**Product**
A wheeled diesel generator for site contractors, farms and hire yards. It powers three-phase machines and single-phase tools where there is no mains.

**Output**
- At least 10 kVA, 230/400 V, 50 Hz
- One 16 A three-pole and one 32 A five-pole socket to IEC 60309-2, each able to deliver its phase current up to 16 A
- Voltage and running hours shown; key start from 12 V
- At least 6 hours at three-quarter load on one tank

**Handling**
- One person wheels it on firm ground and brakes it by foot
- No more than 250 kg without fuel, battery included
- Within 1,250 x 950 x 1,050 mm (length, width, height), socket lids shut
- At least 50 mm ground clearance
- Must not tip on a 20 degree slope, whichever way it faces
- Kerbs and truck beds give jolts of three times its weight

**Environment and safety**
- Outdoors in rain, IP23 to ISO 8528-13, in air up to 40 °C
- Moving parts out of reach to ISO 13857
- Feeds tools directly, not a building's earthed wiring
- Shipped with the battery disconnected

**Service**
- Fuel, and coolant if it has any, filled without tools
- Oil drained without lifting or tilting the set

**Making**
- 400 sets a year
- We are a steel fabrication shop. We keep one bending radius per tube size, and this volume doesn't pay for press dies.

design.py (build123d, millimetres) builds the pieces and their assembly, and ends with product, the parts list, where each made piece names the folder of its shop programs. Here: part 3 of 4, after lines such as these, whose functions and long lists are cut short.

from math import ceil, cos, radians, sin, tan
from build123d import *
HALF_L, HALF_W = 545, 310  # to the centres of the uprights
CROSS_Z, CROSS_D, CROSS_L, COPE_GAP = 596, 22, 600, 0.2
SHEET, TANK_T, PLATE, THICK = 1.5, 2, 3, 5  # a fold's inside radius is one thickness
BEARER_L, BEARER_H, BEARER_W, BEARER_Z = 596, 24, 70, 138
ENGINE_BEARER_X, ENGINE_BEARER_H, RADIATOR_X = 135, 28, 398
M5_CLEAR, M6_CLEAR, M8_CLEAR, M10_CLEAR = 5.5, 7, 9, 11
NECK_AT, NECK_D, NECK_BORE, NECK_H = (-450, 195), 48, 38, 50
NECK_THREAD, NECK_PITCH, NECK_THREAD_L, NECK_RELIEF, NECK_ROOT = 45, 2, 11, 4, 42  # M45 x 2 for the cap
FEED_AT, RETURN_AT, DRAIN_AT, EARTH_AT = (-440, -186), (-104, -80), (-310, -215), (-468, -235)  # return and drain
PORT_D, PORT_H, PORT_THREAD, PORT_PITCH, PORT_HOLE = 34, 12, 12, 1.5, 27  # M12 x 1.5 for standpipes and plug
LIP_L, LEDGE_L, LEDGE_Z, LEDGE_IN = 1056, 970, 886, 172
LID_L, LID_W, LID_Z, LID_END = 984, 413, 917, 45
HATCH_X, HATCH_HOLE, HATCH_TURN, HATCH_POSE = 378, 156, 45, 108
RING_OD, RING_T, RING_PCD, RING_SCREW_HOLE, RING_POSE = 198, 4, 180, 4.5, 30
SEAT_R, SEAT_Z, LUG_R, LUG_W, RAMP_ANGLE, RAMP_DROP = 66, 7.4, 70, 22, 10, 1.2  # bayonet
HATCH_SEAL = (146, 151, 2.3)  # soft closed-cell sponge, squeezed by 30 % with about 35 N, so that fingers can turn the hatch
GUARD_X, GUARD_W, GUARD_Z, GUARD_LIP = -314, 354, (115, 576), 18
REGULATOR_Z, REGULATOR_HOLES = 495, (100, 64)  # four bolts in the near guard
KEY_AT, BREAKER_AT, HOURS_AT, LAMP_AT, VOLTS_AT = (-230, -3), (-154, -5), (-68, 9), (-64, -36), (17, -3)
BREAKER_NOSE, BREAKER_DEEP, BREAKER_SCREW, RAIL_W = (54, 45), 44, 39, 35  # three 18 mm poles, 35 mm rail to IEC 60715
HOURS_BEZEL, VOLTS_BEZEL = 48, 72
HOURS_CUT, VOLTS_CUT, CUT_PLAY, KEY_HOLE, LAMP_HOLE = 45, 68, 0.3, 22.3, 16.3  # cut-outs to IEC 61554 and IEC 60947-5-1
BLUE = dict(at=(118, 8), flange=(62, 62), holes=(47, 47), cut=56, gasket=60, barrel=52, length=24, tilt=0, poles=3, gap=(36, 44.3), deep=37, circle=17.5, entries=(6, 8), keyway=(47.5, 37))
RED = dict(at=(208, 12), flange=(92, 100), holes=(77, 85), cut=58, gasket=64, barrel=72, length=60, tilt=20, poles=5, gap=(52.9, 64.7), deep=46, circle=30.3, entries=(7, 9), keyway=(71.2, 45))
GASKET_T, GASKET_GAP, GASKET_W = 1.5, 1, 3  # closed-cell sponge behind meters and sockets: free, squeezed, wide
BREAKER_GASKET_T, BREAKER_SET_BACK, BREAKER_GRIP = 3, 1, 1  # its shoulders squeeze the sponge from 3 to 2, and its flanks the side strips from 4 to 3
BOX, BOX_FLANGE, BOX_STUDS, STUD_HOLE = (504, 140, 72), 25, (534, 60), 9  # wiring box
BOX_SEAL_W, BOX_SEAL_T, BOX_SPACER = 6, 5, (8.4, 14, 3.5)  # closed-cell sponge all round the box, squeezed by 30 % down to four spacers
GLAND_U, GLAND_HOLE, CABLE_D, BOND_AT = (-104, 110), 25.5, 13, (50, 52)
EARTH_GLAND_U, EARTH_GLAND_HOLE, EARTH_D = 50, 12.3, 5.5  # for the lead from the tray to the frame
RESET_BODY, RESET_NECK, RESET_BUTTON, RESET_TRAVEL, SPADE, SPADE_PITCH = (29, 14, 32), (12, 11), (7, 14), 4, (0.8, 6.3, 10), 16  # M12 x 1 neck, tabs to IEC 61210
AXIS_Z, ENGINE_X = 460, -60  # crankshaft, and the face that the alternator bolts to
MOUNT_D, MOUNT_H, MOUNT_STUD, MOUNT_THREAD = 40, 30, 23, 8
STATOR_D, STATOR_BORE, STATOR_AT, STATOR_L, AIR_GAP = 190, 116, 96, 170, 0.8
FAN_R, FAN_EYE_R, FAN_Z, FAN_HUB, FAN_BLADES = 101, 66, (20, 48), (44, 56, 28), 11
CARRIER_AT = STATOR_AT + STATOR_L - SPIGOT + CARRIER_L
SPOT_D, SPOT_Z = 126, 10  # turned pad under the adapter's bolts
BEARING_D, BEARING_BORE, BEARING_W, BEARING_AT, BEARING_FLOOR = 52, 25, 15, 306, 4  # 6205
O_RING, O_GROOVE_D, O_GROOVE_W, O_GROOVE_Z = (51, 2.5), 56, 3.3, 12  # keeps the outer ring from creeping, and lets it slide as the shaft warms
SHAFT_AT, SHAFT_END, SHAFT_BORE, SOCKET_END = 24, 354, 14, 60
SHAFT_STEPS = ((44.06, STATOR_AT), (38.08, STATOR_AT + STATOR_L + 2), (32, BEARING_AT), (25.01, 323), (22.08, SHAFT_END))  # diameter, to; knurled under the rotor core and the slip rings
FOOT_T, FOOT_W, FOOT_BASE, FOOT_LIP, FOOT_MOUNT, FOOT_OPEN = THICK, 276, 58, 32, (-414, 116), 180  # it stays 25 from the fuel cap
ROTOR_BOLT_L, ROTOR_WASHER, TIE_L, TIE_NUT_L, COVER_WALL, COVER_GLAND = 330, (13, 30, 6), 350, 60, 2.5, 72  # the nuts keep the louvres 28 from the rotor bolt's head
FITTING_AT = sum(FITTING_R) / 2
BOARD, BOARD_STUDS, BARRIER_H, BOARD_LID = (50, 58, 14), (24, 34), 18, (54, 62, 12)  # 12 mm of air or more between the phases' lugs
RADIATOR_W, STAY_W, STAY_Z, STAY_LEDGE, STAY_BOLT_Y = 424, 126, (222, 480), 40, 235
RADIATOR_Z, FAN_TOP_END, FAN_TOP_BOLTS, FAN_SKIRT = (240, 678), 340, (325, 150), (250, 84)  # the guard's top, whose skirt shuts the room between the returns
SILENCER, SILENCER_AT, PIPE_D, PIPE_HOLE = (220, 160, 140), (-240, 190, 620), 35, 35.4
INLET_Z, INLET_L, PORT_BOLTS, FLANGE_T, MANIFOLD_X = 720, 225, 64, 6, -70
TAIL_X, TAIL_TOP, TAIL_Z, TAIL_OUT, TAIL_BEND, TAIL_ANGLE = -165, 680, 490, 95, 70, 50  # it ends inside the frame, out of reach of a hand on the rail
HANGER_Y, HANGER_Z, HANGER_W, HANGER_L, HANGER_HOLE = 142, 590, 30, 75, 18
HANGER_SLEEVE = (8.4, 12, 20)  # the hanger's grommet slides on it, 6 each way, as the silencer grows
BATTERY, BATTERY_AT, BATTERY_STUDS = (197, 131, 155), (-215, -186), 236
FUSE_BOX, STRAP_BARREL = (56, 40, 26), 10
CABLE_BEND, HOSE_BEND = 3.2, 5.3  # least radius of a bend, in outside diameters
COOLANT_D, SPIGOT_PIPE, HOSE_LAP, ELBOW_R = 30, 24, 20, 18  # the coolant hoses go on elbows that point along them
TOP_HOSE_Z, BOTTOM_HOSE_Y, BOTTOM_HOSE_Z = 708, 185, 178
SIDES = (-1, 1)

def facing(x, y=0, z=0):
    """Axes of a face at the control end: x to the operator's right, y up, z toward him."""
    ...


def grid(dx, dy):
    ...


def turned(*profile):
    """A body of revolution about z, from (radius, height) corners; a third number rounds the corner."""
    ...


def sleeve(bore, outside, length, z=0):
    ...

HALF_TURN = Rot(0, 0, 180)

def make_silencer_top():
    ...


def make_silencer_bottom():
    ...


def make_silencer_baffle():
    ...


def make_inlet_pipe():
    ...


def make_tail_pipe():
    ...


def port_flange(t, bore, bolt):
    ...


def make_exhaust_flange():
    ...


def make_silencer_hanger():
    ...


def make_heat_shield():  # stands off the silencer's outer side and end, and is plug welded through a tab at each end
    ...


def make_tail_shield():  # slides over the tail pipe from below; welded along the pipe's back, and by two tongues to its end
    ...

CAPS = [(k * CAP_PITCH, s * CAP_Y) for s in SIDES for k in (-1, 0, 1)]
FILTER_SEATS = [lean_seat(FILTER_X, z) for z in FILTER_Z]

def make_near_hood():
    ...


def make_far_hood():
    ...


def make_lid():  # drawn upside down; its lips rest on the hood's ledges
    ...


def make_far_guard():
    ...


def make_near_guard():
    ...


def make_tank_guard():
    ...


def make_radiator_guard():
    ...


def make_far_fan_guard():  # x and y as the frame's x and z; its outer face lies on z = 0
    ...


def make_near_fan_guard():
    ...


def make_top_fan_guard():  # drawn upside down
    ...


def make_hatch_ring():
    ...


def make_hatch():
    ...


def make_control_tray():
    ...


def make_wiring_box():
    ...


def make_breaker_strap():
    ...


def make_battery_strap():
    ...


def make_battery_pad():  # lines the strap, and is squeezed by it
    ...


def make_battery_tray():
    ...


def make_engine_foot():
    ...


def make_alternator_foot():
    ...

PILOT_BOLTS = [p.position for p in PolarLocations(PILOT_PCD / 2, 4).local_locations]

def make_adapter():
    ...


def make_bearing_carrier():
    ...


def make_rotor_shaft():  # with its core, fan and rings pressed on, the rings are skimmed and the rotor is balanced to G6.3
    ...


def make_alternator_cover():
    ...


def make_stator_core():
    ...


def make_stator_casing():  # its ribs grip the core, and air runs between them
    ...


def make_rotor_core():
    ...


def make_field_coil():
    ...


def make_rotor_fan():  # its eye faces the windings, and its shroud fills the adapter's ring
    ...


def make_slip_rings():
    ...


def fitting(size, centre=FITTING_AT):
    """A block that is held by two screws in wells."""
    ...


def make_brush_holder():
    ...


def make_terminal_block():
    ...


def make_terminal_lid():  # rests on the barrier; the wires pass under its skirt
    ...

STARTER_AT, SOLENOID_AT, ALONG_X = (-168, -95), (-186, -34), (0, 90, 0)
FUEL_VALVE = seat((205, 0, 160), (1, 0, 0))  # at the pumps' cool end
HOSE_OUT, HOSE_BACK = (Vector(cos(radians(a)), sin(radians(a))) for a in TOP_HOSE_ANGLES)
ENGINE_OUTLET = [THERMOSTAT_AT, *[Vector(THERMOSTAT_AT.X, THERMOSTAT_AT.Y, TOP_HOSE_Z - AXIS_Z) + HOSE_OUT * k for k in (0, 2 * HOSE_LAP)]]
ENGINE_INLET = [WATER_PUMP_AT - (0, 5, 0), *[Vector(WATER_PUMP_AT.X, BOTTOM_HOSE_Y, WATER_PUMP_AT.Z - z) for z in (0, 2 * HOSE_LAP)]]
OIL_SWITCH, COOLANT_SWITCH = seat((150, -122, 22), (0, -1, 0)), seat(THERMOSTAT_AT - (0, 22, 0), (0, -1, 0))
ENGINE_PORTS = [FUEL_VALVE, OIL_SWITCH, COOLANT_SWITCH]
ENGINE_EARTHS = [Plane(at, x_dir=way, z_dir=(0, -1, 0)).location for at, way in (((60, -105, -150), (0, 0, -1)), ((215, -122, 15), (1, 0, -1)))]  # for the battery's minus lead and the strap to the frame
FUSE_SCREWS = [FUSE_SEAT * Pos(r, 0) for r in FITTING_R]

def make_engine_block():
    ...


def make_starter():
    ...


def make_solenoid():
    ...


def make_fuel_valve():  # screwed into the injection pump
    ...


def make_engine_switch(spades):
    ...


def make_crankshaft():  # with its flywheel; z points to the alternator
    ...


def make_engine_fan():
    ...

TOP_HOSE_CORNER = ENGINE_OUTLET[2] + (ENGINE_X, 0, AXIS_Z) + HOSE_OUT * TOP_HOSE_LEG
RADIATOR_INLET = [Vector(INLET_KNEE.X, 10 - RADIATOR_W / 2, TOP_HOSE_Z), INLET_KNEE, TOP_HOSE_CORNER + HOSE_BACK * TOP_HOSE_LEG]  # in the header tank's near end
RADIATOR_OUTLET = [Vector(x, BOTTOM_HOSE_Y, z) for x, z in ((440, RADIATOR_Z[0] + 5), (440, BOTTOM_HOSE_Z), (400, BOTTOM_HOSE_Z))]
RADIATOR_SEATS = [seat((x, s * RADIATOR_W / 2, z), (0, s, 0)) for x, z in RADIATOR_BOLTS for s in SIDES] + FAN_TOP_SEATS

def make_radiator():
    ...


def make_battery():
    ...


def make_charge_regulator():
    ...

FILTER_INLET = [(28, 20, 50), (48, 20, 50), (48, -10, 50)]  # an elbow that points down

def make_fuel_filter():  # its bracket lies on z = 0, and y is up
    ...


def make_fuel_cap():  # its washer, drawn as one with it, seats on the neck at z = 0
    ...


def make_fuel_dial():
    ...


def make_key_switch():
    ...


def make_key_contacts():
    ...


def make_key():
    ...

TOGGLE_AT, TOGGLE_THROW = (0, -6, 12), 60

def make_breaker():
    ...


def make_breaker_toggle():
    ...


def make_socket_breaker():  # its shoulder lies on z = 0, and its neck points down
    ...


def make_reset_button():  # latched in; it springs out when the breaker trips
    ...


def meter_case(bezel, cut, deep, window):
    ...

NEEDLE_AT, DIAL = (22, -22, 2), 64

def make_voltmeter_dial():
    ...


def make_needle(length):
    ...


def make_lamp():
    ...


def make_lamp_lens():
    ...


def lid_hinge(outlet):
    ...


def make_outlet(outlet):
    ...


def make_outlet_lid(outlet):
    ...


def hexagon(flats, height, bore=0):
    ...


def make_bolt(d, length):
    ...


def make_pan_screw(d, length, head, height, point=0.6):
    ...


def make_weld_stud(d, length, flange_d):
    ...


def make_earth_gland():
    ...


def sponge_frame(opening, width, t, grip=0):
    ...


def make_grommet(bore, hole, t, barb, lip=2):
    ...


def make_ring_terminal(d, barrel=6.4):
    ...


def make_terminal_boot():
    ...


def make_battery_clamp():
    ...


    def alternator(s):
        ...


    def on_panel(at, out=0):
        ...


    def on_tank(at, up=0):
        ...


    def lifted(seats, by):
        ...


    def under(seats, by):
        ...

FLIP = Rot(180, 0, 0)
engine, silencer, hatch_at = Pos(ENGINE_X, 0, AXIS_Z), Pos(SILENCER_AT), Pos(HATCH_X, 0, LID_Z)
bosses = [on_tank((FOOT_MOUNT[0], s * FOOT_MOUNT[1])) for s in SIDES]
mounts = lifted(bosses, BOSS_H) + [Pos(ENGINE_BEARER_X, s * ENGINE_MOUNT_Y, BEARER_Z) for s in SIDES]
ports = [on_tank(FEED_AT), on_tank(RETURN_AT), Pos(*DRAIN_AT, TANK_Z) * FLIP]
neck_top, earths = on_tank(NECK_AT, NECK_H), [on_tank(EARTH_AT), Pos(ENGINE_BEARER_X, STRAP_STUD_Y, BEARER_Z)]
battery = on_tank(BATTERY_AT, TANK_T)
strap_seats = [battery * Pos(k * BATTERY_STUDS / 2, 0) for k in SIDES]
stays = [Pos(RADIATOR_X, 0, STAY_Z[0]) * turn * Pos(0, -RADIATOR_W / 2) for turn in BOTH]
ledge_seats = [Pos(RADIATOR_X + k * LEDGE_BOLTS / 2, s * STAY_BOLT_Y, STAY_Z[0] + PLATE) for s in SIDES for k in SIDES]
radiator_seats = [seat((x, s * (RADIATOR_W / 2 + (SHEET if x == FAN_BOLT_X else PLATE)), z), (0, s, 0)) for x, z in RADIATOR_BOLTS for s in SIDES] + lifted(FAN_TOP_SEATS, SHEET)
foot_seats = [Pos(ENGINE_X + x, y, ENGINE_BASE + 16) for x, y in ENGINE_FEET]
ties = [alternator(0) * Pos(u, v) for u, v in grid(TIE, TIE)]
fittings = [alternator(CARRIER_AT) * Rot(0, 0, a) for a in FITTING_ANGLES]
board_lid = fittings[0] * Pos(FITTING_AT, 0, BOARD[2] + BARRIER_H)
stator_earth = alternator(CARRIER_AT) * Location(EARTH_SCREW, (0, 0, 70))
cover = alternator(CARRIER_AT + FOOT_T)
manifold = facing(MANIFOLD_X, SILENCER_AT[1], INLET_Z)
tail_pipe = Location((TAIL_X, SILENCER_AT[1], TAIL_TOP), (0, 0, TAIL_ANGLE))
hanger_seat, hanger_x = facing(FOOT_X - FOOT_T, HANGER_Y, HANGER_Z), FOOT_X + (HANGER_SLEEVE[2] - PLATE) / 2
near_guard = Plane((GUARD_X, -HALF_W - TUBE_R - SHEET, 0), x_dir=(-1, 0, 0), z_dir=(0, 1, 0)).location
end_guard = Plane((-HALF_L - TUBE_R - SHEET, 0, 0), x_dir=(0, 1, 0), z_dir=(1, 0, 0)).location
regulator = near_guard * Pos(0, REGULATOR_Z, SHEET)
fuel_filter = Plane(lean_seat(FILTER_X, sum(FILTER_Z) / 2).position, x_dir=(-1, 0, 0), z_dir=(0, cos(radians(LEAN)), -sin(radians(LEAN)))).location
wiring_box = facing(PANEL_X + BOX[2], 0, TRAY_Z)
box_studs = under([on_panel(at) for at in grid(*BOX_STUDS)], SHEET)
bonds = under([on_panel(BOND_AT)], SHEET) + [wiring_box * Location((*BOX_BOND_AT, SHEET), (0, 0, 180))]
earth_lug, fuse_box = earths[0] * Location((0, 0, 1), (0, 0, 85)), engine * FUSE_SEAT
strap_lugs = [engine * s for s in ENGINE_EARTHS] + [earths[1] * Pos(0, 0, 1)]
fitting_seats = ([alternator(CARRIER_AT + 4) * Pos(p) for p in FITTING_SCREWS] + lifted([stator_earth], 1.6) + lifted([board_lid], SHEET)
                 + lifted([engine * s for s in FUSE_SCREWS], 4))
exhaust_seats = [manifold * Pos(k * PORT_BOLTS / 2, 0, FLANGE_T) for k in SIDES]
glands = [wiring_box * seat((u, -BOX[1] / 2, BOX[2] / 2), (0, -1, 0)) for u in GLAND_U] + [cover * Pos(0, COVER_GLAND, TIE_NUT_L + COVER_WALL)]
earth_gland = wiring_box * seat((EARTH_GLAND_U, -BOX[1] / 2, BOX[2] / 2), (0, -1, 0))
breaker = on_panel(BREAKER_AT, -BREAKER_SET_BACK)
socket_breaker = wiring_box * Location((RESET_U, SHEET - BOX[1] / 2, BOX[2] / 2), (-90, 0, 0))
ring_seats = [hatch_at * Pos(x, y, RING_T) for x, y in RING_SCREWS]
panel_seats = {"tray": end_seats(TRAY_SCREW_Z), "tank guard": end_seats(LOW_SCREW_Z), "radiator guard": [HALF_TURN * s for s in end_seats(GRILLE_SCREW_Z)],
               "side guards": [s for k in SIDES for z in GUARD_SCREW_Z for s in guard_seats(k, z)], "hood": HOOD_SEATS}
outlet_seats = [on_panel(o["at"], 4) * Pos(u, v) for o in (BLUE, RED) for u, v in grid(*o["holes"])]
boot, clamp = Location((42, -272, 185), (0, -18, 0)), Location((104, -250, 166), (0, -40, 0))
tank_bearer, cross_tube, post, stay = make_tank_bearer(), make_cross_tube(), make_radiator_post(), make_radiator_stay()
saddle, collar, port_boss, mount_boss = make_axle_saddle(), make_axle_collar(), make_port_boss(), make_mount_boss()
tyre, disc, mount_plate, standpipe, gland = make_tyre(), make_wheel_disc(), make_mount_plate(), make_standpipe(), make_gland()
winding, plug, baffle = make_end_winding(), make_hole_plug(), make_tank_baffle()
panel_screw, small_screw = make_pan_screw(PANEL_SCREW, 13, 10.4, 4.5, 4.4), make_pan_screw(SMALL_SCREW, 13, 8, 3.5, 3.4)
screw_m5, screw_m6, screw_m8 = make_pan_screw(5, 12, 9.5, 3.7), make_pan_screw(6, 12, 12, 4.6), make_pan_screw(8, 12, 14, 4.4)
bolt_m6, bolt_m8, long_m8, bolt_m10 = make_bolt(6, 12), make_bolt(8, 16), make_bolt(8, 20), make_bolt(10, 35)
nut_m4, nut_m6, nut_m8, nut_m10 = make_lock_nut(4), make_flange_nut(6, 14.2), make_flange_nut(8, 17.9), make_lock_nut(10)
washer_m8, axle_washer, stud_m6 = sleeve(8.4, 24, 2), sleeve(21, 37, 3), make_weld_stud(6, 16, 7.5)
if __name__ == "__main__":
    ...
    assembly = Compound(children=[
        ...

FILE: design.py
        *[b * mount_boss for b in bosses],  # Mount boss
        *[p * sleeve(12.2, 17, 1.5) for p in lifted(ports, PORT_H)],  # Sealing ring
        *[p * standpipe for p in lifted(ports[:2], PORT_H + 1.5)],  # Fuel standpipe
        ports[2] * Pos(0, 0, PORT_H + 1.5) * make_bolt(12, 12),  # Drain plug-1
        neck_top * make_fuel_cap(),  # Fuel cap-1
        neck_top * Pos(0, 0, 14) * make_fuel_dial(),  # Fuel dial-1
        neck_top * Pos(0, 0, 15.5) * Rot(0, 0, 225) * make_needle(20),  # Fuel needle-1
        neck_top * Pos(0, 0, 14) * turned((25, 0), (26, 0), (26, 3), (25, 4), (0, 4), (0, 3), (25, 3)),  # Fuel window-1
        *[s * make_weld_stud(8, 25, 16) for s in earths],  # Earth stud
        earth_lug * make_ring_terminal(8),  # Earth lug-1
        *[s * nut_m8 for s in lifted(earths, 2)],  # Earth nut
        *[s * make_ring_terminal(8, STRAP_BARREL) for s in strap_lugs],  # Cable lug
        *[s * make_bolt(8, 12) for s in lifted(strap_lugs[:2], 1)],  # Earth bolt
        on_tank(BATTERY_AT) * make_battery_tray(),  # Battery tray-1
        battery * make_battery(),  # Battery-1
        fuse_box * fitting(FUSE_BOX),  # Fuse box-1
        battery * make_battery_pad(),  # Battery pad-1
        battery * make_battery_strap(),  # Battery strap-1

        *[s * stud_m6 for s in strap_seats + box_studs],  # Weld stud
        *[s * make_weld_stud(6, 16, 12) for s in bonds],  # Tray earth stud
        *[s * nut_m6 for s in lifted(strap_seats, TANK_T) + lifted(box_studs, BOX_SPACER[2] + SHEET) + lifted(bonds, 2)],  # Stud nut
        *[s * make_ring_terminal(6) for s in lifted(bonds, 1)],  # Tray earth lug
        *[m * mount_plate for m in mounts],  # Mount lower plate
        *[m * Pos(0, 0, MOUNT_H / 2) * Cylinder(MOUNT_D / 2, MOUNT_H - 4) for m in mounts],  # Mount rubber
        *[m * FLIP * mount_plate for m in lifted(mounts, MOUNT_H)],  # Mount upper plate
        *[s * nut_m8 for s in under(mounts[2:], PLATE) + lifted(mounts[:2], MOUNT_H + FOOT_T) + lifted(mounts[2:], MOUNT_H + THICK)],  # Mount nut
        Pos(ENGINE_BEARER_X, 0, BEARER_Z + MOUNT_H) * make_engine_foot(),  # Engine foot-1
        *[s * bolt_m10 for s in foot_seats],  # Engine bolt
        *[s * nut_m10 for s in under(foot_seats, 16 + THICK)],  # Engine nut
        engine * make_engine_block(),  # Engine block-1
        engine * Location((70, *STARTER_AT), ALONG_X) * make_starter(),  # Starter-1
        engine * Location((135, *SOLENOID_AT), ALONG_X) * make_solenoid(),  # Starter solenoid-1

        engine * FUEL_VALVE * make_fuel_valve(),  # Fuel valve-1
        engine * OIL_SWITCH * make_engine_switch(3),  # Oil pressure switch-1
        engine * COOLANT_SWITCH * make_engine_switch(2),  # Coolant switch-1
        alternator(0) * make_crankshaft(),  # Crankshaft-1
        alternator(0) * make_engine_fan(),  # Engine fan-1
        alternator(0) * make_adapter(),  # Adapter-1
        *[alternator(SPOT_Z) * Pos(p) * make_bolt(10, 30) for p in PILOT_BOLTS],  # Adapter bolt
        alternator(0) * make_rotor_shaft(),  # Rotor shaft-1
        alternator(0) * make_rotor_core(),  # Rotor core-1
        alternator(0) * make_field_coil(),  # Field coil-1
        alternator(0) * make_rotor_fan(),  # Rotor fan-1
        alternator(SHAFT_AT) * sleeve(*FAN_HUB),  # Rotor fan hub-1
        alternator(BEARING_AT) * sleeve(BEARING_BORE, 33.6, BEARING_W),  # Bearing inner ring-1
        alternator(BEARING_AT) * sleeve(33.8, BEARING_D, BEARING_W),  # Bearing outer ring-1
        alternator(CARRIER_AT - O_GROOVE_Z - O_GROOVE_W / 2) * Torus(sum(O_RING) / 2, O_RING[1] / 2),  # Bearing O ring-1
        alternator(SHAFT_STEPS[3][1]) * make_slip_rings(),  # Slip rings-1
        alternator(SHAFT_END) * sleeve(*ROTOR_WASHER),  # Rotor washer-1
        alternator(SHAFT_END + ROTOR_WASHER[2]) * make_bolt(12, ROTOR_BOLT_L),  # Rotor bolt-1
        alternator(0) * make_stator_core(),  # Stator core-1
        alternator(0) * make_stator_casing(),  # Stator casing-1
        *[p * winding for p in (alternator(STATOR_AT) * FLIP, alternator(STATOR_AT + STATOR_L))],  # Stator winding
        alternator(CARRIER_AT) * Rot(0, 180, 0) * make_bearing_carrier(),  # Bearing carrier-1
        alternator(CARRIER_AT) * make_alternator_foot(),  # Alternator foot-1
        *[t * make_bolt(8, TIE_L) for t in under(ties, 0)],  # Tie bolt
        *[t * hexagon(13, TIE_NUT_L, 8) for t in lifted(ties, CARRIER_AT + FOOT_T)],  # Tie nut
        fittings[0] * make_terminal_block(),  # Terminal block-1
        board_lid * make_terminal_lid(),  # Terminal lid-1
        fittings[1] * make_brush_holder(),  # Brush holder-1
        fittings[2] * fitting((46, 56, 24)),  # Voltage regulator-1
        stator_earth * make_ring_terminal(5),  # Alternator earth lug-1
        stator_earth * sleeve(5.3, 10, 0.6, 1),  # Toothed washer-1
        *[s * screw_m5 for s in fitting_seats],  # Fitting screw
        cover * make_alternator_cover(),  # Alternator cover-1
        *[t * screw_m8 for t in lifted(ties, CARRIER_AT + FOOT_T + TIE_NUT_L + COVER_WALL)],  # Cover screw
        make_radiator(),  # Radiator-1
        *[s * stay for s in stays],  # Radiator stay
        Location((0, -RADIATOR_W / 2 - SHEET, 0), (90, 0, 0)) * make_near_fan_guard(),  # Near fan guard-1
        Location((0, RADIATOR_W / 2 + SHEET, 0), (90, 0, 0)) * make_far_fan_guard(),  # Far fan guard-1
        Pos(0, 0, RADIATOR_Z[1] + SHEET) * FLIP * make_top_fan_guard(),  # Top fan guard-1
        *[s * washer_m8 for s in radiator_seats],  # Radiator washer
        *[s * bolt_m8 for s in lifted(radiator_seats, 2)],  # Radiator bolt
        *[s * long_m8 for s in ledge_seats],  # Bracket bolt
        *[s * nut_m8 for s in under(ledge_seats, PLATE + THICK) + under([hanger_seat], FOOT_T + HANGER_SLEEVE[2])],  # Bracket nut
        silencer * make_silencer_bottom(),  # Silencer bottom-1
        silencer * make_silencer_top(),  # Silencer top-1
        facing(TAIL_X - PIPE_D / 2, SILENCER_AT[1], SILENCER_AT[2] + SILENCER[2] / 2) * make_silencer_baffle(),  # Silencer baffle-1
        manifold * Pos(0, 0, FLANGE_T / 2) * make_inlet_pipe(),  # Inlet pipe-1
        manifold * make_exhaust_flange(),  # Exhaust flange-1
        manifold * Pos(0, 0, -1) * port_flange(1, PIPE_D - 3, M8_CLEAR),  # Exhaust gasket-1
        *[s * sleeve(8.7, 13.5, 2) for s in exhaust_seats],  # Exhaust washer
        *[s * long_m8 for s in lifted(exhaust_seats, 2)],  # Exhaust bolt
        silencer * make_heat_shield(),  # Heat shield-1
        tail_pipe * make_tail_pipe(),  # Tail pipe-1
        tail_pipe * make_tail_shield(),  # Tail shield-1
        Pos(hanger_x, HANGER_Y, SILENCER_AT[2]) * make_silencer_hanger(),  # Silencer hanger-1
        facing(hanger_x, HANGER_Y, HANGER_Z) * make_grommet(HANGER_SLEEVE[1], HANGER_HOLE, PLATE, 1),  # Hanger grommet-1
        under([hanger_seat], FOOT_T)[0] * sleeve(*HANGER_SLEEVE),  # Hanger sleeve-1
        hanger_seat * make_bolt(8, 40),  # Hanger bolt-1
        on_panel((0, 0), -SHEET) * make_control_tray(),  # Control tray-1
        wiring_box * make_wiring_box(),  # Wiring box-1
        on_panel((0, 0), (BOX_SEAL_T - BOX_SPACER[2]) / 2 - SHEET) * FLIP * sponge_frame([k + 2 * SHEET for k in BOX[:2]], BOX_SEAL_W, BOX_SEAL_T),  # Box seal-1
        *[s * sleeve(*BOX_SPACER) for s in box_studs],  # Box spacer
        on_panel(BREAKER_AT, -SHEET) * FLIP * sponge_frame(BREAKER_NOSE, GASKET_W, BREAKER_GASKET_T, BREAKER_GRIP),  # Breaker gasket-1
        on_panel(HOURS_AT) * sponge_frame([HOURS_CUT] * 2, (HOURS_BEZEL - HOURS_CUT) / 2, GASKET_T),  # Hour meter gasket-1
        on_panel(VOLTS_AT) * sponge_frame([VOLTS_CUT] * 2, (VOLTS_BEZEL - VOLTS_CUT) / 2, GASKET_T),  # Voltmeter gasket-1
        on_panel(BLUE["at"]) * sleeve(BLUE["cut"], BLUE["gasket"], GASKET_T),  # Blue socket gasket-1
        on_panel(RED["at"]) * sleeve(RED["cut"], RED["gasket"], GASKET_T),  # Red socket gasket-1
        *[g * gland for g in glands],  # Cable gland
        *[g * hexagon(32, 6, 25) for g in under(glands[:2], SHEET) + under(glands[2:], COVER_WALL)],  # Gland nut
        earth_gland * make_earth_gland(),  # Earth gland-1
        under([earth_gland], SHEET)[0] * hexagon(17, 5, 12),  # Earth gland nut-1
        socket_breaker * make_socket_breaker(),  # Socket breaker-1
        socket_breaker * make_reset_button(),  # Reset button-1
        under([socket_breaker], SHEET)[0] * hexagon(17, 5, RESET_NECK[0]),  # Socket breaker nut-1
        on_panel(KEY_AT) * make_key_switch(),  # Key switch-1
        on_panel(KEY_AT, -20) * make_key_contacts(),  # Key contact block-1
        on_panel(KEY_AT) * make_key(),  # Key-1
        on_panel(KEY_AT) * sleeve(22, 28.6, 5, -SHEET - 5),  # Key switch nut-1
        breaker * make_breaker(),  # Breaker-1
        breaker * Pos(TOGGLE_AT) * make_breaker_toggle(),  # Breaker toggle-1
        on_panel(BREAKER_AT, -SHEET) * FLIP * make_breaker_strap(),  # Breaker strap-1
        on_panel(HOURS_AT) * meter_case(HOURS_BEZEL, HOURS_CUT, 34, (30, 8, 1.5)),  # Hour meter-1
        on_panel(VOLTS_AT) * meter_case(VOLTS_BEZEL, VOLTS_CUT, 45, (DIAL, DIAL, 5)),  # Voltmeter-1
        on_panel(VOLTS_AT, 1) * make_voltmeter_dial(),  # Voltmeter dial-1
        on_panel(VOLTS_AT) * Pos(NEEDLE_AT) * make_needle(46),  # Voltmeter needle-1
        on_panel(VOLTS_AT, 5.5) * Box(DIAL, DIAL, 1),  # Voltmeter glass-1
        on_panel(LAMP_AT) * make_lamp(),  # Lamp-1
        on_panel(LAMP_AT) * make_lamp_lens(),  # Lamp lens-1
        on_panel(LAMP_AT) * sleeve(16, 20, 4, -SHEET - 4),  # Lamp nut-1
        on_panel(BLUE["at"]) * make_outlet(BLUE),  # Blue socket-1
        on_panel(BLUE["at"]) * lid_hinge(BLUE) * make_outlet_lid(BLUE),  # Blue socket lid-1
        on_panel(RED["at"]) * make_outlet(RED),  # Red socket-1
        on_panel(RED["at"]) * lid_hinge(RED) * make_outlet_lid(RED),  # Red socket lid-1
        *[s * small_screw for s in outlet_seats + [on_panel(BREAKER_AT) * Pos(k * BREAKER_SCREW, 0) for k in SIDES]],  # Instrument screw
        near_guard * make_near_guard(),  # Near guard-1
        Pos(2 * GUARD_X, 0, 0) * HALF_TURN * near_guard * make_far_guard(),  # Far guard-1
        end_guard * make_tank_guard(),  # Tank guard-1
        HALF_TURN * end_guard * make_radiator_guard(),  # Radiator guard-1
        regulator * make_charge_regulator(),  # Charge regulator-1
        *[s * bolt_m6 for s in under([regulator * Pos(p) for p in grid(*REGULATOR_HOLES)], SHEET)],  # Regulator bolt
        make_near_hood(),  # Near hood-1
        HALF_TURN * make_far_hood(),  # Far hood-1
        fuel_filter * make_fuel_filter(),  # Fuel filter-1
        *[s * screw_m6 for s in lifted(FILTER_SEATS, SHEET)],  # Filter screw
        *[s * panel_screw for seats in panel_seats.values() for s in lifted(seats, SHEET)],  # Panel screw
        *[Pos(x, y, LEDGE_Z - SHEET) * FLIP * turned((3, -0.9), (4.35, -0.9), (4.35, 0), (5.5, 0), (5.5, 4), (3, 4)) for x, y in CAPS],  # Clinch nut
        Pos(0, 0, LID_Z) * FLIP * make_lid(),  # Lid-1
        *[Pos(x, y, LEDGE_Z + SHEET) * screw_m6 for x, y in CAPS],  # Lid screw
        *[Pos(x, y, LID_Z) * plug for x, y in CAPS],  # Lid plug
        hatch_at * make_hatch_ring(),  # Hatch ring-1
        hatch_at * Rot(0, 0, HATCH_POSE) * make_hatch(),  # Hatch-1
        hatch_at * sleeve(*HATCH_SEAL, SEAT_Z),  # Hatch seal-1
        *[s * make_pan_screw(4, 12, 8, 3.1) for s in ring_seats],  # Ring screw
        *[s * nut_m4 for s in under(ring_seats, RING_T + SHEET)],  # Ring nut
        boot * make_terminal_boot(),  # Terminal boot-1
        clamp * make_battery_clamp(),  # Lead clamp-1
    ])

    # ---- Helpers for the product's description

    def made(folder, material="steel DC01", finish="black paint", threads=()):
        return {"folder": folder, "material": material, "finish": finish} | ({"threads": threads} if threads else {})

    def unit(name, finish, material, grams=None, threads=()):
        return {"bought": name, "finish": finish, "material": material} | ({"grams": grams} if grams else {}) | ({"threads": threads} if threads else {})

    def thread(d, pitch, start, end, male=False, at=(0, 0)):
        return {"male": male, "d": d, "pitch": pitch, "from": [*at, start], "to": [*at, end]}

    def tapped(d, pitch, places, depth):
        return [{"male": False, "d": d, "pitch": pitch, "from": xyz(p.position), "to": xyz((p * Pos(0, 0, -depth)).position)} for p in places]

    def xyz(v):
        return [round(k, 3) for k in v]

    def copies(*names):
        """'Tyre' is its first copy, 'Tyre-2' the second, and 'Tyre*2' both."""
        out = []
        for name in names:
            piece, _, count = name.partition("*")
            out += [name] if "-" in name or name[0] == "@" else [f"{piece}-{n + 1}" for n in range(int(count or 1))]
        return out

    def joined(how, host, *names):
        return [[copy, *copies(host), how] for copy in copies(*names)]

    def put(*names, way=(0, 0, 1), travel=40, **words):
        return {"put": copies(*names)} | ({} if "path" in words else {"from": xyz(way), "travel": travel}) | words

    def fitted(name, seats, after=0, travel=30):
        """Copies that each come along their own axis: one step for each direction."""
        ways = {}
        for n, s in enumerate(seats, after + 1):
            ways.setdefault(tuple(xyz(s.z_axis.direction)), []).append(f"{name}-{n}")
        return [put(*names, way=way, travel=travel) for way, names in ways.items()]

    def group(name, *steps, **words):
        return [{"group": name, "steps": list(steps)}, put("@" + name, **words)]

    def screwed(panel):
        before = list(panel_seats)[:list(panel_seats).index(panel)]
        return fitted("Panel screw", panel_seats[panel], sum(len(panel_seats[k]) for k in before))

    def hinge(name, on, place, axis=(0, 0, 1), **words):
        return {"name": name, "type": "hinge", "on": on, "moves": name, "at": xyz(place.position), "axis": xyz((place * Pos(axis)).position - place.position)} | words

    def cross_tube_in(n):
        return put(f"Cross tube-{n}", way=(SIDES[n - 1], 0, 0), turn={"at": [SIDES[n - 1] * HALF_L, 0, CROSS_Z], "axis": [1, 0, 0], "angle": 15})

    FRONT, BACK, NEAR, FAR, BELOW = (-1, 0, 0), (1, 0, 0), (0, -1, 0), (0, 1, 0), (0, 0, -1)
    S235, IRON, ALLOY, ZINC, YELLOW = "mild steel S235", "cast iron", "aluminium A356", "zinc steel", "#f8b80c paint"
    ENGINE = "diesel engine, V-twin, direct injection, water-cooled, 850 cc, 12 kW at 3000 rpm, lift pump, 12 V starter and charging coil, taper shaft 30 mm"
    ROTOR = "wound rotor pack, two poles, 12 kVA, bore 38"
    ROTOR_FAN = "radial fan 203 mm, moulded on a steel hub, bore 44 H7"
    STATOR = "wound stator pack, 190 x 170, three-phase, 12 kVA, 400 V, with auxiliary winding, in a ribbed casing 218 g6"
    WHEEL = "solid wheel 200 x 50, bore 20, sealed 2RS ball bearings, rubber on pressed steel, 205 kg"
    CASTOR = "braked swivel castor, 80 mm nylon wheel, holes 80 x 60, 120 kg"
    MOUNT = "anti-vibration mount 40 x 30, natural rubber 55 Shore A, 230 N/mm upright and 35 in shear, two studs M8 x 23"
    CAP = "vented fuel cap M45 x 2 with float gauge and NBR washer"
    GLAND = "nylon cable gland M{} x 1.5 with sealing ring, IP68, closed on {} mm"
    SPONGE = "closed-pore EPDM sponge, ASTM D1056 2A1, self-adhesive"  # closed cells: it takes up no water, and presses with 15 to 35 kPa at 25 %
    GASKETS = ("Breaker gasket", "Hour meter gasket", "Voltmeter gasket", "Blue socket gasket", "Red socket gasket")
    KEY = "starter key switch 22 mm, off, run and sprung start, 12 V 30 A, sealed front IP54"
    BREAKER = "miniature circuit breaker, three poles, B20, 400 V, for a 35 mm rail"  # B curve, for a small fault current; at 50 C it carries 18 A, and 12 kVA is 17.3 A

    SOCKET_BREAKER = "thermal circuit breaker IEC 60934, one pole, 16 A 250 V, trip-free, push to reset, neck M12 x 1"  # holds 1.05 x 16 A, and trips within an hour at 1.32 x
    METER = "moving-iron panel voltmeter 72 x 72, 0 to 500 V, front IP54"
    LAMP = "signal lamp 16 mm, red, 12 V 0.3 W, sealed front IP65"
    SOCKET_16, SOCKET_32 = "panel socket IEC 60309, 16 A 230 V, 2P+E, IP44", "angled panel socket IEC 60309, 32 A 400 V, 3P+N+E, IP44"
    EARTH_STUD, FLANGE_NUT = "earthing weld stud M{} x {} with a wide flange, steel 4.8", "serrated flange nut M{}, class 8, zinc plated, DIN 6923"

    # ---- Wiring and hoses
    # Hoses end in clips and the loom is tied along its way; the ring terminals on one stud are drawn as one

    def lead(d, finish, *corners, bend=CABLE_BEND, on="frame", to=None):
        """Straights from corner to corner, with bends of the least radius; a fourth number gives a corner a wider one."""
        marks = [tuple(q.position if isinstance(q, Location) else q) for q in corners]
        p = [Vector(q[:3]) for q in marks]
        ways = [(b - a).normalized() for a, b in zip(p, p[1:])]
        through = [(p[0], ways[0])]
        for mark, corner, a, b in zip(marks[1:], p[1:], ways, ways[1:]):
            if a.get_angle(b) < 1:
                through.append((corner, a))
                continue
            back, steps = max([bend * d, *mark[3:]]) * (a - b).length / (a + b).length, ceil(a.get_angle(b) / 25)
            arc = Edge.make_tangent_arc(corner - a * back, a, corner + b * back)
            through += [(arc @ (n / steps), arc % (n / steps)) for n in range(steps + 1)]
        return {"d": d, "finish": finish, "through": [[on, xyz(q), xyz(w)] for q, w in through] + [[to or on, xyz(p[-1]), xyz(ways[-1])]]}

    def hose(d, finish, *corners):
        return lead(d, finish, *corners, bend=HOSE_BEND)

    def sheathed(*corners):
        """The corners of a sheath, which the cores in it follow."""
        return [(*(q.position if isinstance(q, Location) else q), CABLE_BEND * CABLE_D) for q in corners]

    def behind(at, du=0, dv=0, deep=60):
        return on_panel((at[0] + du, at[1] + dv), -deep)

    def pole(outlet, n, deep=50):
        """Into a socket's terminal from behind: clockwise from the front, earth is pole 0 and the neutral the last."""
        turn = Rot(0, 0, 270 - n * 360 / outlet["poles"]) * Pos(outlet["barrel"] / 4, 0)
        return [on_panel(outlet["at"], -k) * turn for k in (deep, 22)]

    def barrel(lug, d, out, size=6.4):
        return [lug * Pos(d + 18 + k, 0, size / 2) for k in (out, 0)]

    def spades(place, pitch, count, z, out=20):
        return [[place * Pos(pitch * (n - (count - 1) / 2), 0, z + k) for k in (out, 0)] for n in range(count)]

    def bridge(d, finish, start, end, *between):
        return lead(d, finish, *start[::-1], *between, *end)

    def in_cover(*points):
        return [alternator(CARRIER_AT) * Pos(p) for p in points]

    def stud(n, out=22):
        i, j = BOARD_CORNERS[n]
        return in_cover(*[(FITTING_AT + i * BOARD_STUDS[0] / 2, j * (BOARD_STUDS[1] / 2 + k), BOARD[2] + 4) for k in (4, out)])

    def out_of(entry, rise=22):
        return [entry * Pos(0, 0, z) for z in (30, -9, -rise)]

    CORE, WIRE = 3.5, 3  # over the insulation of 2.5 and 1.5 mm2
    PHASES, NEUTRAL, EARTH = ("brown plastic", "black plastic", "grey plastic"), "blue plastic", "#b9c934 green and yellow plastic"
    RED_WIRE, BLACK_WIRE, RUN_WIRE, START_WIRE, VALVE_WIRE = "#c8202a plastic", "black plastic", "#7a3fa0 plastic", "white plastic", "#d9822b plastic"
    BOARD_CORNERS = ((-1, -1), (1, -1), (1, 1), (-1, 1))  # U, V, W and the star point
    to_gland = [stud(0, 25) + in_cover((98, -42, 20), (98, 46, 24), (45, 76, 27)), stud(1, 20) + in_cover((94, -37, 18), (94, 42, 22), (44, 72, 27)),
                stud(2, 30) + in_cover((40, 68, 27)), stud(3, 38)]
    fed = [[behind(BREAKER_AT, 18 * n, v, 25) for v in (60 - 4 * n, 35)] for n in (-1, 0, 1)]
    switched = [[behind(BREAKER_AT, 18 * n, v, deep) for v, deep in ((-54, 60 - 4 * n), (-54, 25), (-35, 25))] for n in (-1, 0, 1)]
    volts = [[behind(VOLTS_AT, s * VOLTS_CUT / 4, 0, deep) for deep in (67, 55)] for s in SIDES]
    hours = [[behind(HOURS_AT, s * HOURS_CUT / 4, 0, deep) for deep in (58, 44)] for s in SIDES]
    lamp = [[behind(LAMP_AT, 0, 5 * s, deep) for deep in (54, 36)] for s in SIDES]
    key = [[on_panel(KEY_AT, -deep) * Rot(0, 0, 120 * n) * Pos(6, 0) for deep in (65, 50)] for n in range(3)]
    solenoid = engine * Pos(0, *SOLENOID_AT)
    motor_stud, coil = ([solenoid * Pos(x, y, z) for x in (105, tip)] for y, z, tip in ((0, -11, 121), (-14, 0, 125)))
    battery_stud = [solenoid * Pos(124, y, 11) for y in (-46, -4)]  # a lug, square to the stud
    valve, oil, coolant = spades(engine * FUEL_VALVE, 14, 2, 48, 12), spades(engine * OIL_SWITCH, 7, 3, 34), spades(engine * COOLANT_SWITCH, 7, 2, 34)
    to_blue, from_red = spades(socket_breaker, SPADE_PITCH, 2, RESET_BODY[2] + SPADE[2], 14)
    unfused = [fuse_box * Pos(FITTING_AT + FUSE_BOX[0] / 2 + out, -12, FUSE_BOX[2] / 2) for out in (24, 0)]
    to_key, from_regulator = ([fuse_box * Pos(FITTING_AT + u, FUSE_BOX[1] / 2 + k, FUSE_BOX[2] / 2) for k in (out, 0)] for u, out in ((12, 22), (-12, 16)))
    alternator_lug, frame_lug, (tray_lug, box_lug) = barrel(stator_earth, 5, 12), barrel(earth_lug, 8, 24), [barrel(s, 6, 19) for s in lifted(bonds, 1)]
    minus_lug, engine_lug, bearer_lug = (barrel(s, 8, 33, STRAP_BARREL) for s in strap_lugs)
    power = [*out_of(glands[2], 40.5)[::-1], *sheathed((-529, 0, 532), (-529, 68, 548), glands[0] * Pos(0, 0, 74)), *out_of(glands[0])]
    loom = [(-80, -172, 525), *sheathed((-150, -172, 525), (-370, -145, 575), glands[1] * Pos(0, 0, 76)), *out_of(glands[1])]
    into_loom, to_boot, to_clamp = (-45, -172, 525), boot * Pos(0, 0, 38), clamp * Pos(12, 0, 0)
    top_hose = [engine * Pos(ENGINE_OUTLET[2] - HOSE_OUT * HOSE_LAP), TOP_HOSE_CORNER, RADIATOR_INLET[2] + HOSE_BACK * HOSE_LAP]
    pump_spigot = (engine * Pos(ENGINE_INLET[2])).position
    cables = [
        # Stator to terminal board; the star point is left off earth, so that the sockets are protected by separation
        *[lead(CORE, finish, *stud(n, 27), *in_cover((55 + 3 * i, j * 46, -38))) for n, ((i, j), finish) in enumerate(zip(BOARD_CORNERS, (*PHASES, NEUTRAL)))],
        # The regulator senses U, draws on the auxiliary winding, and feeds the field through brushes and slip rings
        lead(2, PHASES[0], *stud(0, 33), *in_cover((28, -50, 16))), lead(2, NEUTRAL, *stud(3, 18), *in_cover((92, 35, 14), (92, -56, 12), (28, -56, 16))),
        *[lead(2, START_WIRE, *in_cover((-46, v, -38), (-46, v, 14), (-28, v, 14))) for v in (-58, -62)],
        *[lead(2, finish, *in_cover(*[(u, v, z) for u, v in ((-28, -50), (-48, -44), (-48, 44), (-11, 50))])) for z, finish in ((10, RED_WIRE), (18, BLACK_WIRE))],
        *[lead(2, finish, *[alternator(z) * Pos(r, 1.2 * s) for r, z in ((30, 282), (24, 293), (11.2, 301), (11.2, SHAFT_STEPS[3][1]))], on="rotor")
          for s, finish in zip(SIDES, (RED_WIRE, BLACK_WIRE))],
        # Five cores in one sheath to the breaker, and on to the sockets and the voltmeter
        lead(CABLE_D, "black rubber", *power[1:-1]),
        *[lead(CORE, finish, *to_gland[n], *power, behind(BREAKER_AT, 50, 64 - 4 * n, 33 + 4 * n), *fed[n]) for n, finish in enumerate(PHASES)],
        lead(CORE, NEUTRAL, *to_gland[3], *power, behind(HOURS_AT, 20, -54, 50), behind(BLUE["at"], 40, -40, 52), *pole(RED, 4)),
        lead(CORE, EARTH, *alternator_lug[::-1], *in_cover((-36, 72, 27)), *power, behind(BOND_AT, -154, 10, 36), behind(BOND_AT, 43, 6, 36), *tray_lug),
        *[lead(CORE, finish, *switched[n][::-1], behind(VOLTS_AT, 0, -50 + 4 * n, 64 - 4 * n), *pole(RED, n + 1, 64 - 4 * n)) for n, finish in enumerate(PHASES)],
        bridge(CORE, NEUTRAL, pole(RED, 4, 46), pole(BLUE, 2, 46)),
        bridge(CORE, PHASES[0], pole(RED, 1, 50), from_red), bridge(CORE, PHASES[0], to_blue, pole(BLUE, 1, 54), behind(BLUE["at"], 20, -10, 54)),  # the blue socket's live core passes through its 16 A breaker
        *[lead(WIRE, PHASES[n], *switched[n][::-1], behind(HOURS_AT, 0, -56 - 4 * n, 67), *volts[n]) for n in (0, 1)],
        *[bridge(CORE, EARTH, tray_lug, pole(outlet, 0, 42), behind(BOND_AT, 43, 0, 42)) for outlet in (BLUE, RED)], bridge(CORE, EARTH, tray_lug, box_lug),
        lead(EARTH_D, EARTH, *tray_lug[::-1], behind(BOND_AT, 43, 0, 46), *out_of(earth_gland, 18)[::-1], (-455, -50, 612, 50), (-494, -52, 545, 100), (-494, -52, 335, 110), (-466, -150, 268, 60), *frame_lug),
        # The battery's leads hang unhooked and dead until the set is put to work; they reach its posts. Plus goes to the starter and the fuse box
        lead(9, RED_WIRE, *battery_stud[::-1], (58, -246, 300, 200), to_boot, to="boot"),
        lead(7, RED_WIRE, *unfused[::-1], (67, -205, 462), (110, -234, 440, 40), (124, -250, 300, 80), to_boot, to="boot"),
        lead(9, BLACK_WIRE, *minus_lug[::-1], (-58, -258, 256), (-35, -258, 168, 35), (101, -240, 241), clamp * Pos(49, 2, 12), to_clamp, to="lead clamp"),
        lead(7, BLACK_WIRE, *motor_stud[::-1], engine * Pos(90, -178, -57)),
        # Earth strap of 25 mm2, across the rubber mounts
        lead(9, BLACK_WIRE, *engine_lug[::-1], (192, -222, 430, 45), (146, -244, 300, 120), (165, -246, 225, 80), (200, -242, 185), *bearer_lug),
        # Behind the fuses: charging, and the key, whose start terminal pulls the starter's solenoid in
        lead(CORE, RED_WIRE, regulator * Pos(58, 0, 12), regulator * Pos(80, 0, 12), (-394, -255, 540), (-150, -205, 530), (-60, -150, 500), *from_regulator),
        lead(8, BLACK_WIRE, regulator * Pos(-58, 0, 12), regulator * Pos(-90, 0, 12), (-150, -270, 515, 80), (-50, -200, 440, 60), (-15, -165, 405), (-15, -122, 405)),  # the charging coil's two cores and the return
        lead(CABLE_D, "black rubber", (-15, -122, 425), (-15, -172, 425), (-28, -172, 525), *loom[:-1]),
        *[lead(CORE, finish, *start, into_loom, *loom, behind(VOLTS_AT, 0, -53 + 4 * n, 52), behind(BREAKER_AT, 30, -30 + 4 * n, 65), *key[n])
          for n, (finish, start) in enumerate(((RED_WIRE, to_key[::-1]), (RUN_WIRE, oil[0][::-1]), (START_WIRE, [*coil[::-1], (30, -195, 500)])))],
        # The fuel valve is fed from start until there is oil pressure, and then from run; lost pressure or hot coolant stops the engine
        bridge(WIRE, START_WIRE, coil, oil[2], (45, -196, 475)),
        bridge(WIRE, VALVE_WIRE, oil[1], coolant[1], (160, -195, 540)),
        bridge(WIRE, VALVE_WIRE, coolant[0], valve[0], (205, -201, 660), (205, -60, 640)),
        bridge(WIRE, BLACK_WIRE, valve[1], barrel(strap_lugs[1], 8, 16, STRAP_BARREL), (205, -70, 622), (205, -140, 540), (205, -135, 460)),
        # The hour meter runs with the valve; the lamp lies across both switches, and lights while either is open
        lead(WIRE, VALVE_WIRE, *valve[0][::-1], (205, -60, 613), (195, -135, 540), (150, -180, 510), into_loom, *loom, behind(VOLTS_AT, 30, -44, 58), *hours[0]),
        lead(WIRE, BLACK_WIRE, *barrel(strap_lugs[0], 8, 14, STRAP_BARREL)[::-1], (-32, -125, 270), (-45, -160, 480), into_loom, *loom, behind(VOLTS_AT, 30, -40, 55), *hours[1]),
        bridge(WIRE, RUN_WIRE, key[1], lamp[0]), bridge(WIRE, VALVE_WIRE, hours[0], lamp[1]),
        # Fuel feed in a heat sleeve, filter to pump, and leak-off, all 60 mm or more from the exhaust
        hose(14, "#b9bbbd rubber", ports[0] * Pos(0, 0, PORT_H + 29.5), (*FEED_AT, 570), *[fuel_filter * Pos(FILTER_INLET[2]) * Pos(0, -k) for k in (90, 0)]),
        hose(13, "black rubber", fuel_filter * Pos(-30, 20, 50), fuel_filter * Pos(-110, 20, 50), (80, -170, 765), (80, -30, 680)),
        hose(11, "black rubber", (55, -30, 680), (55, -130, 742), (-112, -142, 742), (-104, -142, 375), ports[1] * Pos(0, 0, PORT_H + 66), ports[1] * Pos(0, 0, PORT_H + 29.5)),
        # Coolant: thermostat to header tank, and the radiator's foot to the water pump; drain cock and overflow have tails that end in the open
        hose(COOLANT_D, "black rubber", *top_hose),
        hose(COOLANT_D, "black rubber", RADIATOR_OUTLET[2] + (HOSE_LAP, 0, 0), (pump_spigot.X, BOTTOM_HOSE_Y, BOTTOM_HOSE_Z), pump_spigot + (0, 0, HOSE_LAP)),
        hose(18, "#77756c rubber", (350, -172, 215), (262, -172, 215), (226, -162, 184)),
        hose(9, "black rubber", (392, 20, 750), (396, 230, 754), (480, 226, 690), (480, 220, 190))]

    product = {
        "name": "Wheeled diesel generator, 12 kVA",
        "yearly": 400,
        "pieces": {
            **{name: made(name.lower().replace(" ", "_"), S235) for name in (
                "Control hoop", "Radiator hoop", "Near rail", "Far rail", "Cross tube", "Tank bearer", "Bearer rib", "Engine bearer", "Radiator bearer", "Radiator post",
                "Radiator stay", "Axle", "Axle saddle", "Axle collar", "Engine foot", "Alternator foot", "Inlet pipe", "Tail pipe", "Exhaust flange", "Silencer hanger")},
            **{name: made(name.lower().replace(" ", "_")) for name in (
                "Tank bottom", "Tank top", "Tank baffle", "Battery tray", "Battery strap", "Near fan guard", "Far fan guard", "Top fan guard",
                "Silencer bottom", "Silencer top", "Silencer baffle", "Heat shield", "Tail shield", "Wiring box")},
            **{name: made(name.lower().replace(" ", "_"), finish=YELLOW) for name in (
                "Near hood", "Far hood", "Lid", "Control tray", "Near guard", "Far guard", "Tank guard", "Radiator guard")},
            "Breaker strap": made("breaker_strap", "galvanised steel DX51D", ZINC),
            "Filler neck": made("filler_neck", S235, threads=[thread(NECK_THREAD, NECK_PITCH, NECK_H - NECK_THREAD_L, NECK_H, True)]),
            "Port boss": made("port_boss", S235, threads=[thread(PORT_THREAD, PORT_PITCH, 0, PORT_H)]),
            "Mount boss": made("mount_boss", S235),
            "Adapter": made("adapter", ALLOY),
            "Bearing carrier": made("bearing_carrier", ALLOY),
            "Rotor shaft": made("rotor_shaft", "steel C45", "steel"),
            "Alternator cover": made("alternator_cover", "PA6-GF30 V0", "black plastic"),
            "Hatch ring": made("hatch_ring", "ASA", "#25272b plastic"),
            "Hatch": made("hatch", "ASA", "#25272b plastic"),
            "Engine block": unit(ENGINE, "#26282a paint", IRON, 45000, tapped(10, 1.5, [facing(0) * Pos(p) for p in PILOT_BOLTS], 24) + tapped(
                8, 1.25, [Pos(1 - ENGINE_X, 0, -AXIS_Z) * manifold * Pos(k * PORT_BOLTS / 2, 0) for k in SIDES], 12) + tapped(12, 1.5, ENGINE_PORTS, 16)
                + tapped(8, 1.25, ENGINE_EARTHS, 16) + tapped(5, 0.8, FUSE_SCREWS, 16)),
            "Starter": unit(ENGINE, "#2b2d30 paint", S235, 3000),
            "Starter solenoid": unit(ENGINE, "#8b8a6e paint", S235, 600),
            "Fuel valve": unit("fuel stop solenoid valve 12 V 10 W, M12 x 1.5", "black plastic", "PBT-GF30", 90, [thread(12, 1.5, 0, -12, True)]),
            "Oil pressure switch": unit("oil pressure switch, changeover at 0.5 bar, 12 V 5 A, M12 x 1.5", "black plastic", "PBT-GF30", 50, [thread(12, 1.5, 0, -12, True)]),
            "Coolant switch": unit("coolant temperature switch, opens at 110 C, 12 V 5 A, M12 x 1.5", "black plastic", "PBT-GF30", 50, [thread(12, 1.5, 0, -12, True)]),
            "Crankshaft": unit(ENGINE, "steel", "steel C45", 16000, [thread(12, 1.75, 27, 55)]),
            "Engine fan": unit(ENGINE, "black plastic", "PA6-GF30", 450),
            "Radiator": unit("radiator 420 x 430 with cowl, drain cock, 0.9 bar cap", "#141516 paint", "aluminium 3003-H14", 7500, tapped(8, 1.25, RADIATOR_SEATS, 15)),
            "Fuel filter": unit("diesel filter with bracket head, 8 mm hose tails", "aluminium", ALLOY, 450, tapped(
                6, 1, [fuel_filter.inverse() * s for s in FILTER_SEATS], 12)),
            "Charge regulator": unit("battery charge regulator 12 V 14 A", "aluminium", "aluminium A380", 380, tapped(6, 1, [Pos(p) * FLIP for p in grid(*REGULATOR_HOLES)], 16)),
            "Battery": unit("starter battery, lead-acid, 12 V 35 Ah", "black plastic", "PP", 9500),
            "Fuse box": unit("blade fuse box with lid, 12 V, two fuses of 25 A", "black plastic", "PA6 V0", 140),
            "Battery pad": unit("self-adhesive rubber strip 30 x 4, 280 long", "black rubber", "rubber EPDM"),
            "Rotor core": unit(ROTOR, "steel", S235),
            "Field coil": unit(ROTOR, "copper", "copper", 3500),
            "Rotor fan": unit(ROTOR_FAN, "black plastic", "PA6-GF30"),
            "Rotor fan hub": unit(ROTOR_FAN, "steel", S235),
            "Slip rings": unit("slip ring set, two rings 38 mm, bore 22", "brass", "brass C360", 120),
            "Stator core": unit(STATOR, "steel", "electrical steel M400-50A", 21000),  # insulated laminations, 0.5 thick
            "Stator casing": unit(STATOR, "#1a1a1c paint", "aluminium 6063-T6"),  # bare where it sits in the spigots, which earth it and the adapter
            "Stator winding": unit(STATOR, "copper", "copper", 2000),
            "Terminal block": unit("terminal board, four studs M6, 500 V 40 A", "black plastic", "bakelite", threads=tapped(5, 0.8, [Pos(FITTING_AT, 0, BOARD[2] + BARRIER_H)], 12)),
            "Terminal lid": unit("insulating lid {} x {} for the terminal board".format(*BOARD_LID), "black plastic", "PA6 V0"),
            "Brush holder": unit("brush holder with two sprung carbon brushes 6 x 6", "black plastic", "bakelite"),

            "Voltage regulator": unit("automatic voltage regulator 230 V, field 4 A", "black plastic", "bakelite"),
            "Bearing inner ring": {"bought": "BEARING 6205 2RS C3"},
            "Bearing outer ring": {"bought": "BEARING 6205 2RS C3"},
            "Bearing O ring": {"bought": "ORING {}x{}".format(*O_RING), "material": "rubber FKM"},
            "Tyre": unit(WHEEL, "#2e2f31 rubber", "rubber", 1100),
            "Wheel disc": unit(WHEEL, ZINC, S235, 800),
            "Castor plate": unit(CASTOR, ZINC, S235),
            "Castor fork": unit(CASTOR, ZINC, S235),
            "Castor wheel": unit(CASTOR, "#2e2f31 plastic", "PA6"),
            "Castor pedal": unit(CASTOR, ZINC, S235),
            **{f"Mount {end} plate": unit(MOUNT, ZINC, S235, threads=[thread(8, 1.25, 0, -MOUNT_STUD, True)]) for end in ("lower", "upper")},
            "Mount rubber": unit(MOUNT, "black rubber", "rubber NR"),
            "Fuel cap": unit(CAP, "black plastic", "PA6", threads=[thread(NECK_THREAD, NECK_PITCH, -12, 0)]),
            "Fuel dial": unit(CAP, "white plastic", "PA6"),
            "Fuel needle": unit(CAP, "black plastic", "PA6"),
            "Fuel window": unit(CAP, "clear", "PA12"),
            "Fuel standpipe": unit("tank standpipe M12 x 1.5 with 8 mm hose tail", ZINC, S235, threads=[thread(PORT_THREAD, PORT_PITCH, 0, -12, True)]),
            "Drain plug": unit("hexagon screw plug M12 x 1.5", ZINC, S235, threads=[thread(PORT_THREAD, PORT_PITCH, 0, -12, True)]),
            "Sealing ring": unit("copper sealing ring DIN 7603 A 12 x 17", "copper", "copper"),
            "Exhaust gasket": unit("exhaust gasket, two holes at 64, bore 32", "steel", "stainless steel 304"),
            "Key switch": unit(KEY, "chrome", "zinc", threads=[thread(22, 1, 0, -20, True)]),
            "Key contact block": unit(KEY, "black plastic", "bakelite"),
            "Key": unit(KEY, "chrome", "zinc"),

            "Key switch nut": unit("panel nut M22 x 1", ZINC, S235, threads=[thread(22, 1, -SHEET - 5, -SHEET)]),
            "Breaker": unit(BREAKER, "#e4e2da plastic", "PA6 V0", 330),
            "Breaker toggle": unit(BREAKER, "#d8402a plastic", "PA6 V0"),
            "Socket breaker": unit(SOCKET_BREAKER, "black plastic", "PBT-GF30 V0", 20, [thread(RESET_NECK[0], 1, 0, -RESET_NECK[1], True)]),
            "Reset button": unit(SOCKET_BREAKER, "#d8402a plastic", "PBT-GF30 V0"),
            "Socket breaker nut": unit("panel nut M12 x 1, nylon", "black plastic", "PA6", threads=[thread(RESET_NECK[0], 1, 0, 5)]),
            "Hour meter": unit("hour meter 48 x 48, 12 V 0.2 W, front IP65", "black plastic", "PC V0", 60),
            "Voltmeter": unit(METER, "black plastic", "PC V0", 160),
            "Voltmeter dial": unit(METER, "white plastic", "PC V0"),
            "Voltmeter needle": unit(METER, "black plastic", "PC V0"),
            "Voltmeter glass": unit(METER, "clear", "PC"),
            "Lamp": unit(LAMP, "chrome", "PC V0", threads=[thread(16, 1, 0, -14, True)]),
            "Lamp lens": unit(LAMP, "#d01818 plastic", "PC"),
            "Lamp nut": unit("panel nut M16 x 1", ZINC, S235, threads=[thread(16, 1, -SHEET - 4, -SHEET)]),
            "Blue socket": unit(SOCKET_16, "#2a7fd0 plastic", "PA6 V0", 110),
            "Blue socket lid": unit(SOCKET_16, "#2a7fd0 plastic", "PA6 V0"),
            "Red socket": unit(SOCKET_32, "#d22a22 plastic", "PA6 V0", 220),
            "Red socket lid": unit(SOCKET_32, "#d22a22 plastic", "PA6 V0"),
            "Cable gland": unit(GLAND.format(25, CABLE_D), "black plastic", "PA6", threads=[thread(25, 1.5, 0, -9, True)]),
            "Gland nut": unit("gland locknut M25 x 1.5, nylon", "black plastic", "PA6", threads=[thread(25, 1.5, 0, 6)]),
            "Earth gland": unit(GLAND.format(12, EARTH_D), "black plastic", "PA6", threads=[thread(12, 1.5, 0, -8, True)]),
            "Earth gland nut": unit("gland locknut M12 x 1.5, nylon", "black plastic", "PA6", threads=[thread(12, 1.5, 0, 5)]),
            "Box spacer": unit("spacer sleeve {} x {} x {}".format(*BOX_SPACER), ZINC, S235),
            "Hanger grommet": unit(f"silicone grommet for a {HANGER_HOLE} mm hole, bore {HANGER_SLEEVE[1]}, 250 C", "#9a3b26 rubber", "silicone"),
            "Hanger sleeve": unit("spacer sleeve {} x {} x {}".format(*HANGER_SLEEVE), "stainless steel", "stainless steel 304"),
            "Cable lug": unit("crimp cable lug M8, 25 mm2", "tin", "copper"),
            "Earth lug": unit("crimp ring terminal M8, 4-6 mm2", "tin", "copper"),
            "Alternator earth lug": unit("crimp ring terminal M5, 4-6 mm2", "tin", "copper"),
            "Tray earth lug": unit("crimp ring terminal M6, 4-6 mm2", "tin", "copper"),
            "Terminal boot": unit("battery terminal with red boot", "#c8202a plastic", "PVC"),  # the terminal lies inside the shut boot
            "Lead clamp": unit("battery terminal clamp, negative", "tin", "brass CC754S"),
            "Earth stud": unit(EARTH_STUD.format(8, 25), ZINC, S235, threads=[thread(8, 1.25, 2, 25, True)]),
            "Tray earth stud": unit(EARTH_STUD.format(6, 16), ZINC, S235, threads=[thread(6, 1, 2, 16, True)]),

            "Weld stud": unit("weld stud M6 x 16, ISO 13918 PT, steel 4.8, copper plated", "copper plated steel", S235, threads=[thread(6, 1, 2, 16, True)]),
            "Weld nut": unit("hexagon weld nut DIN 929 M8", "black paint", S235, threads=[thread(8, 1.25, 0, 6.5)]),
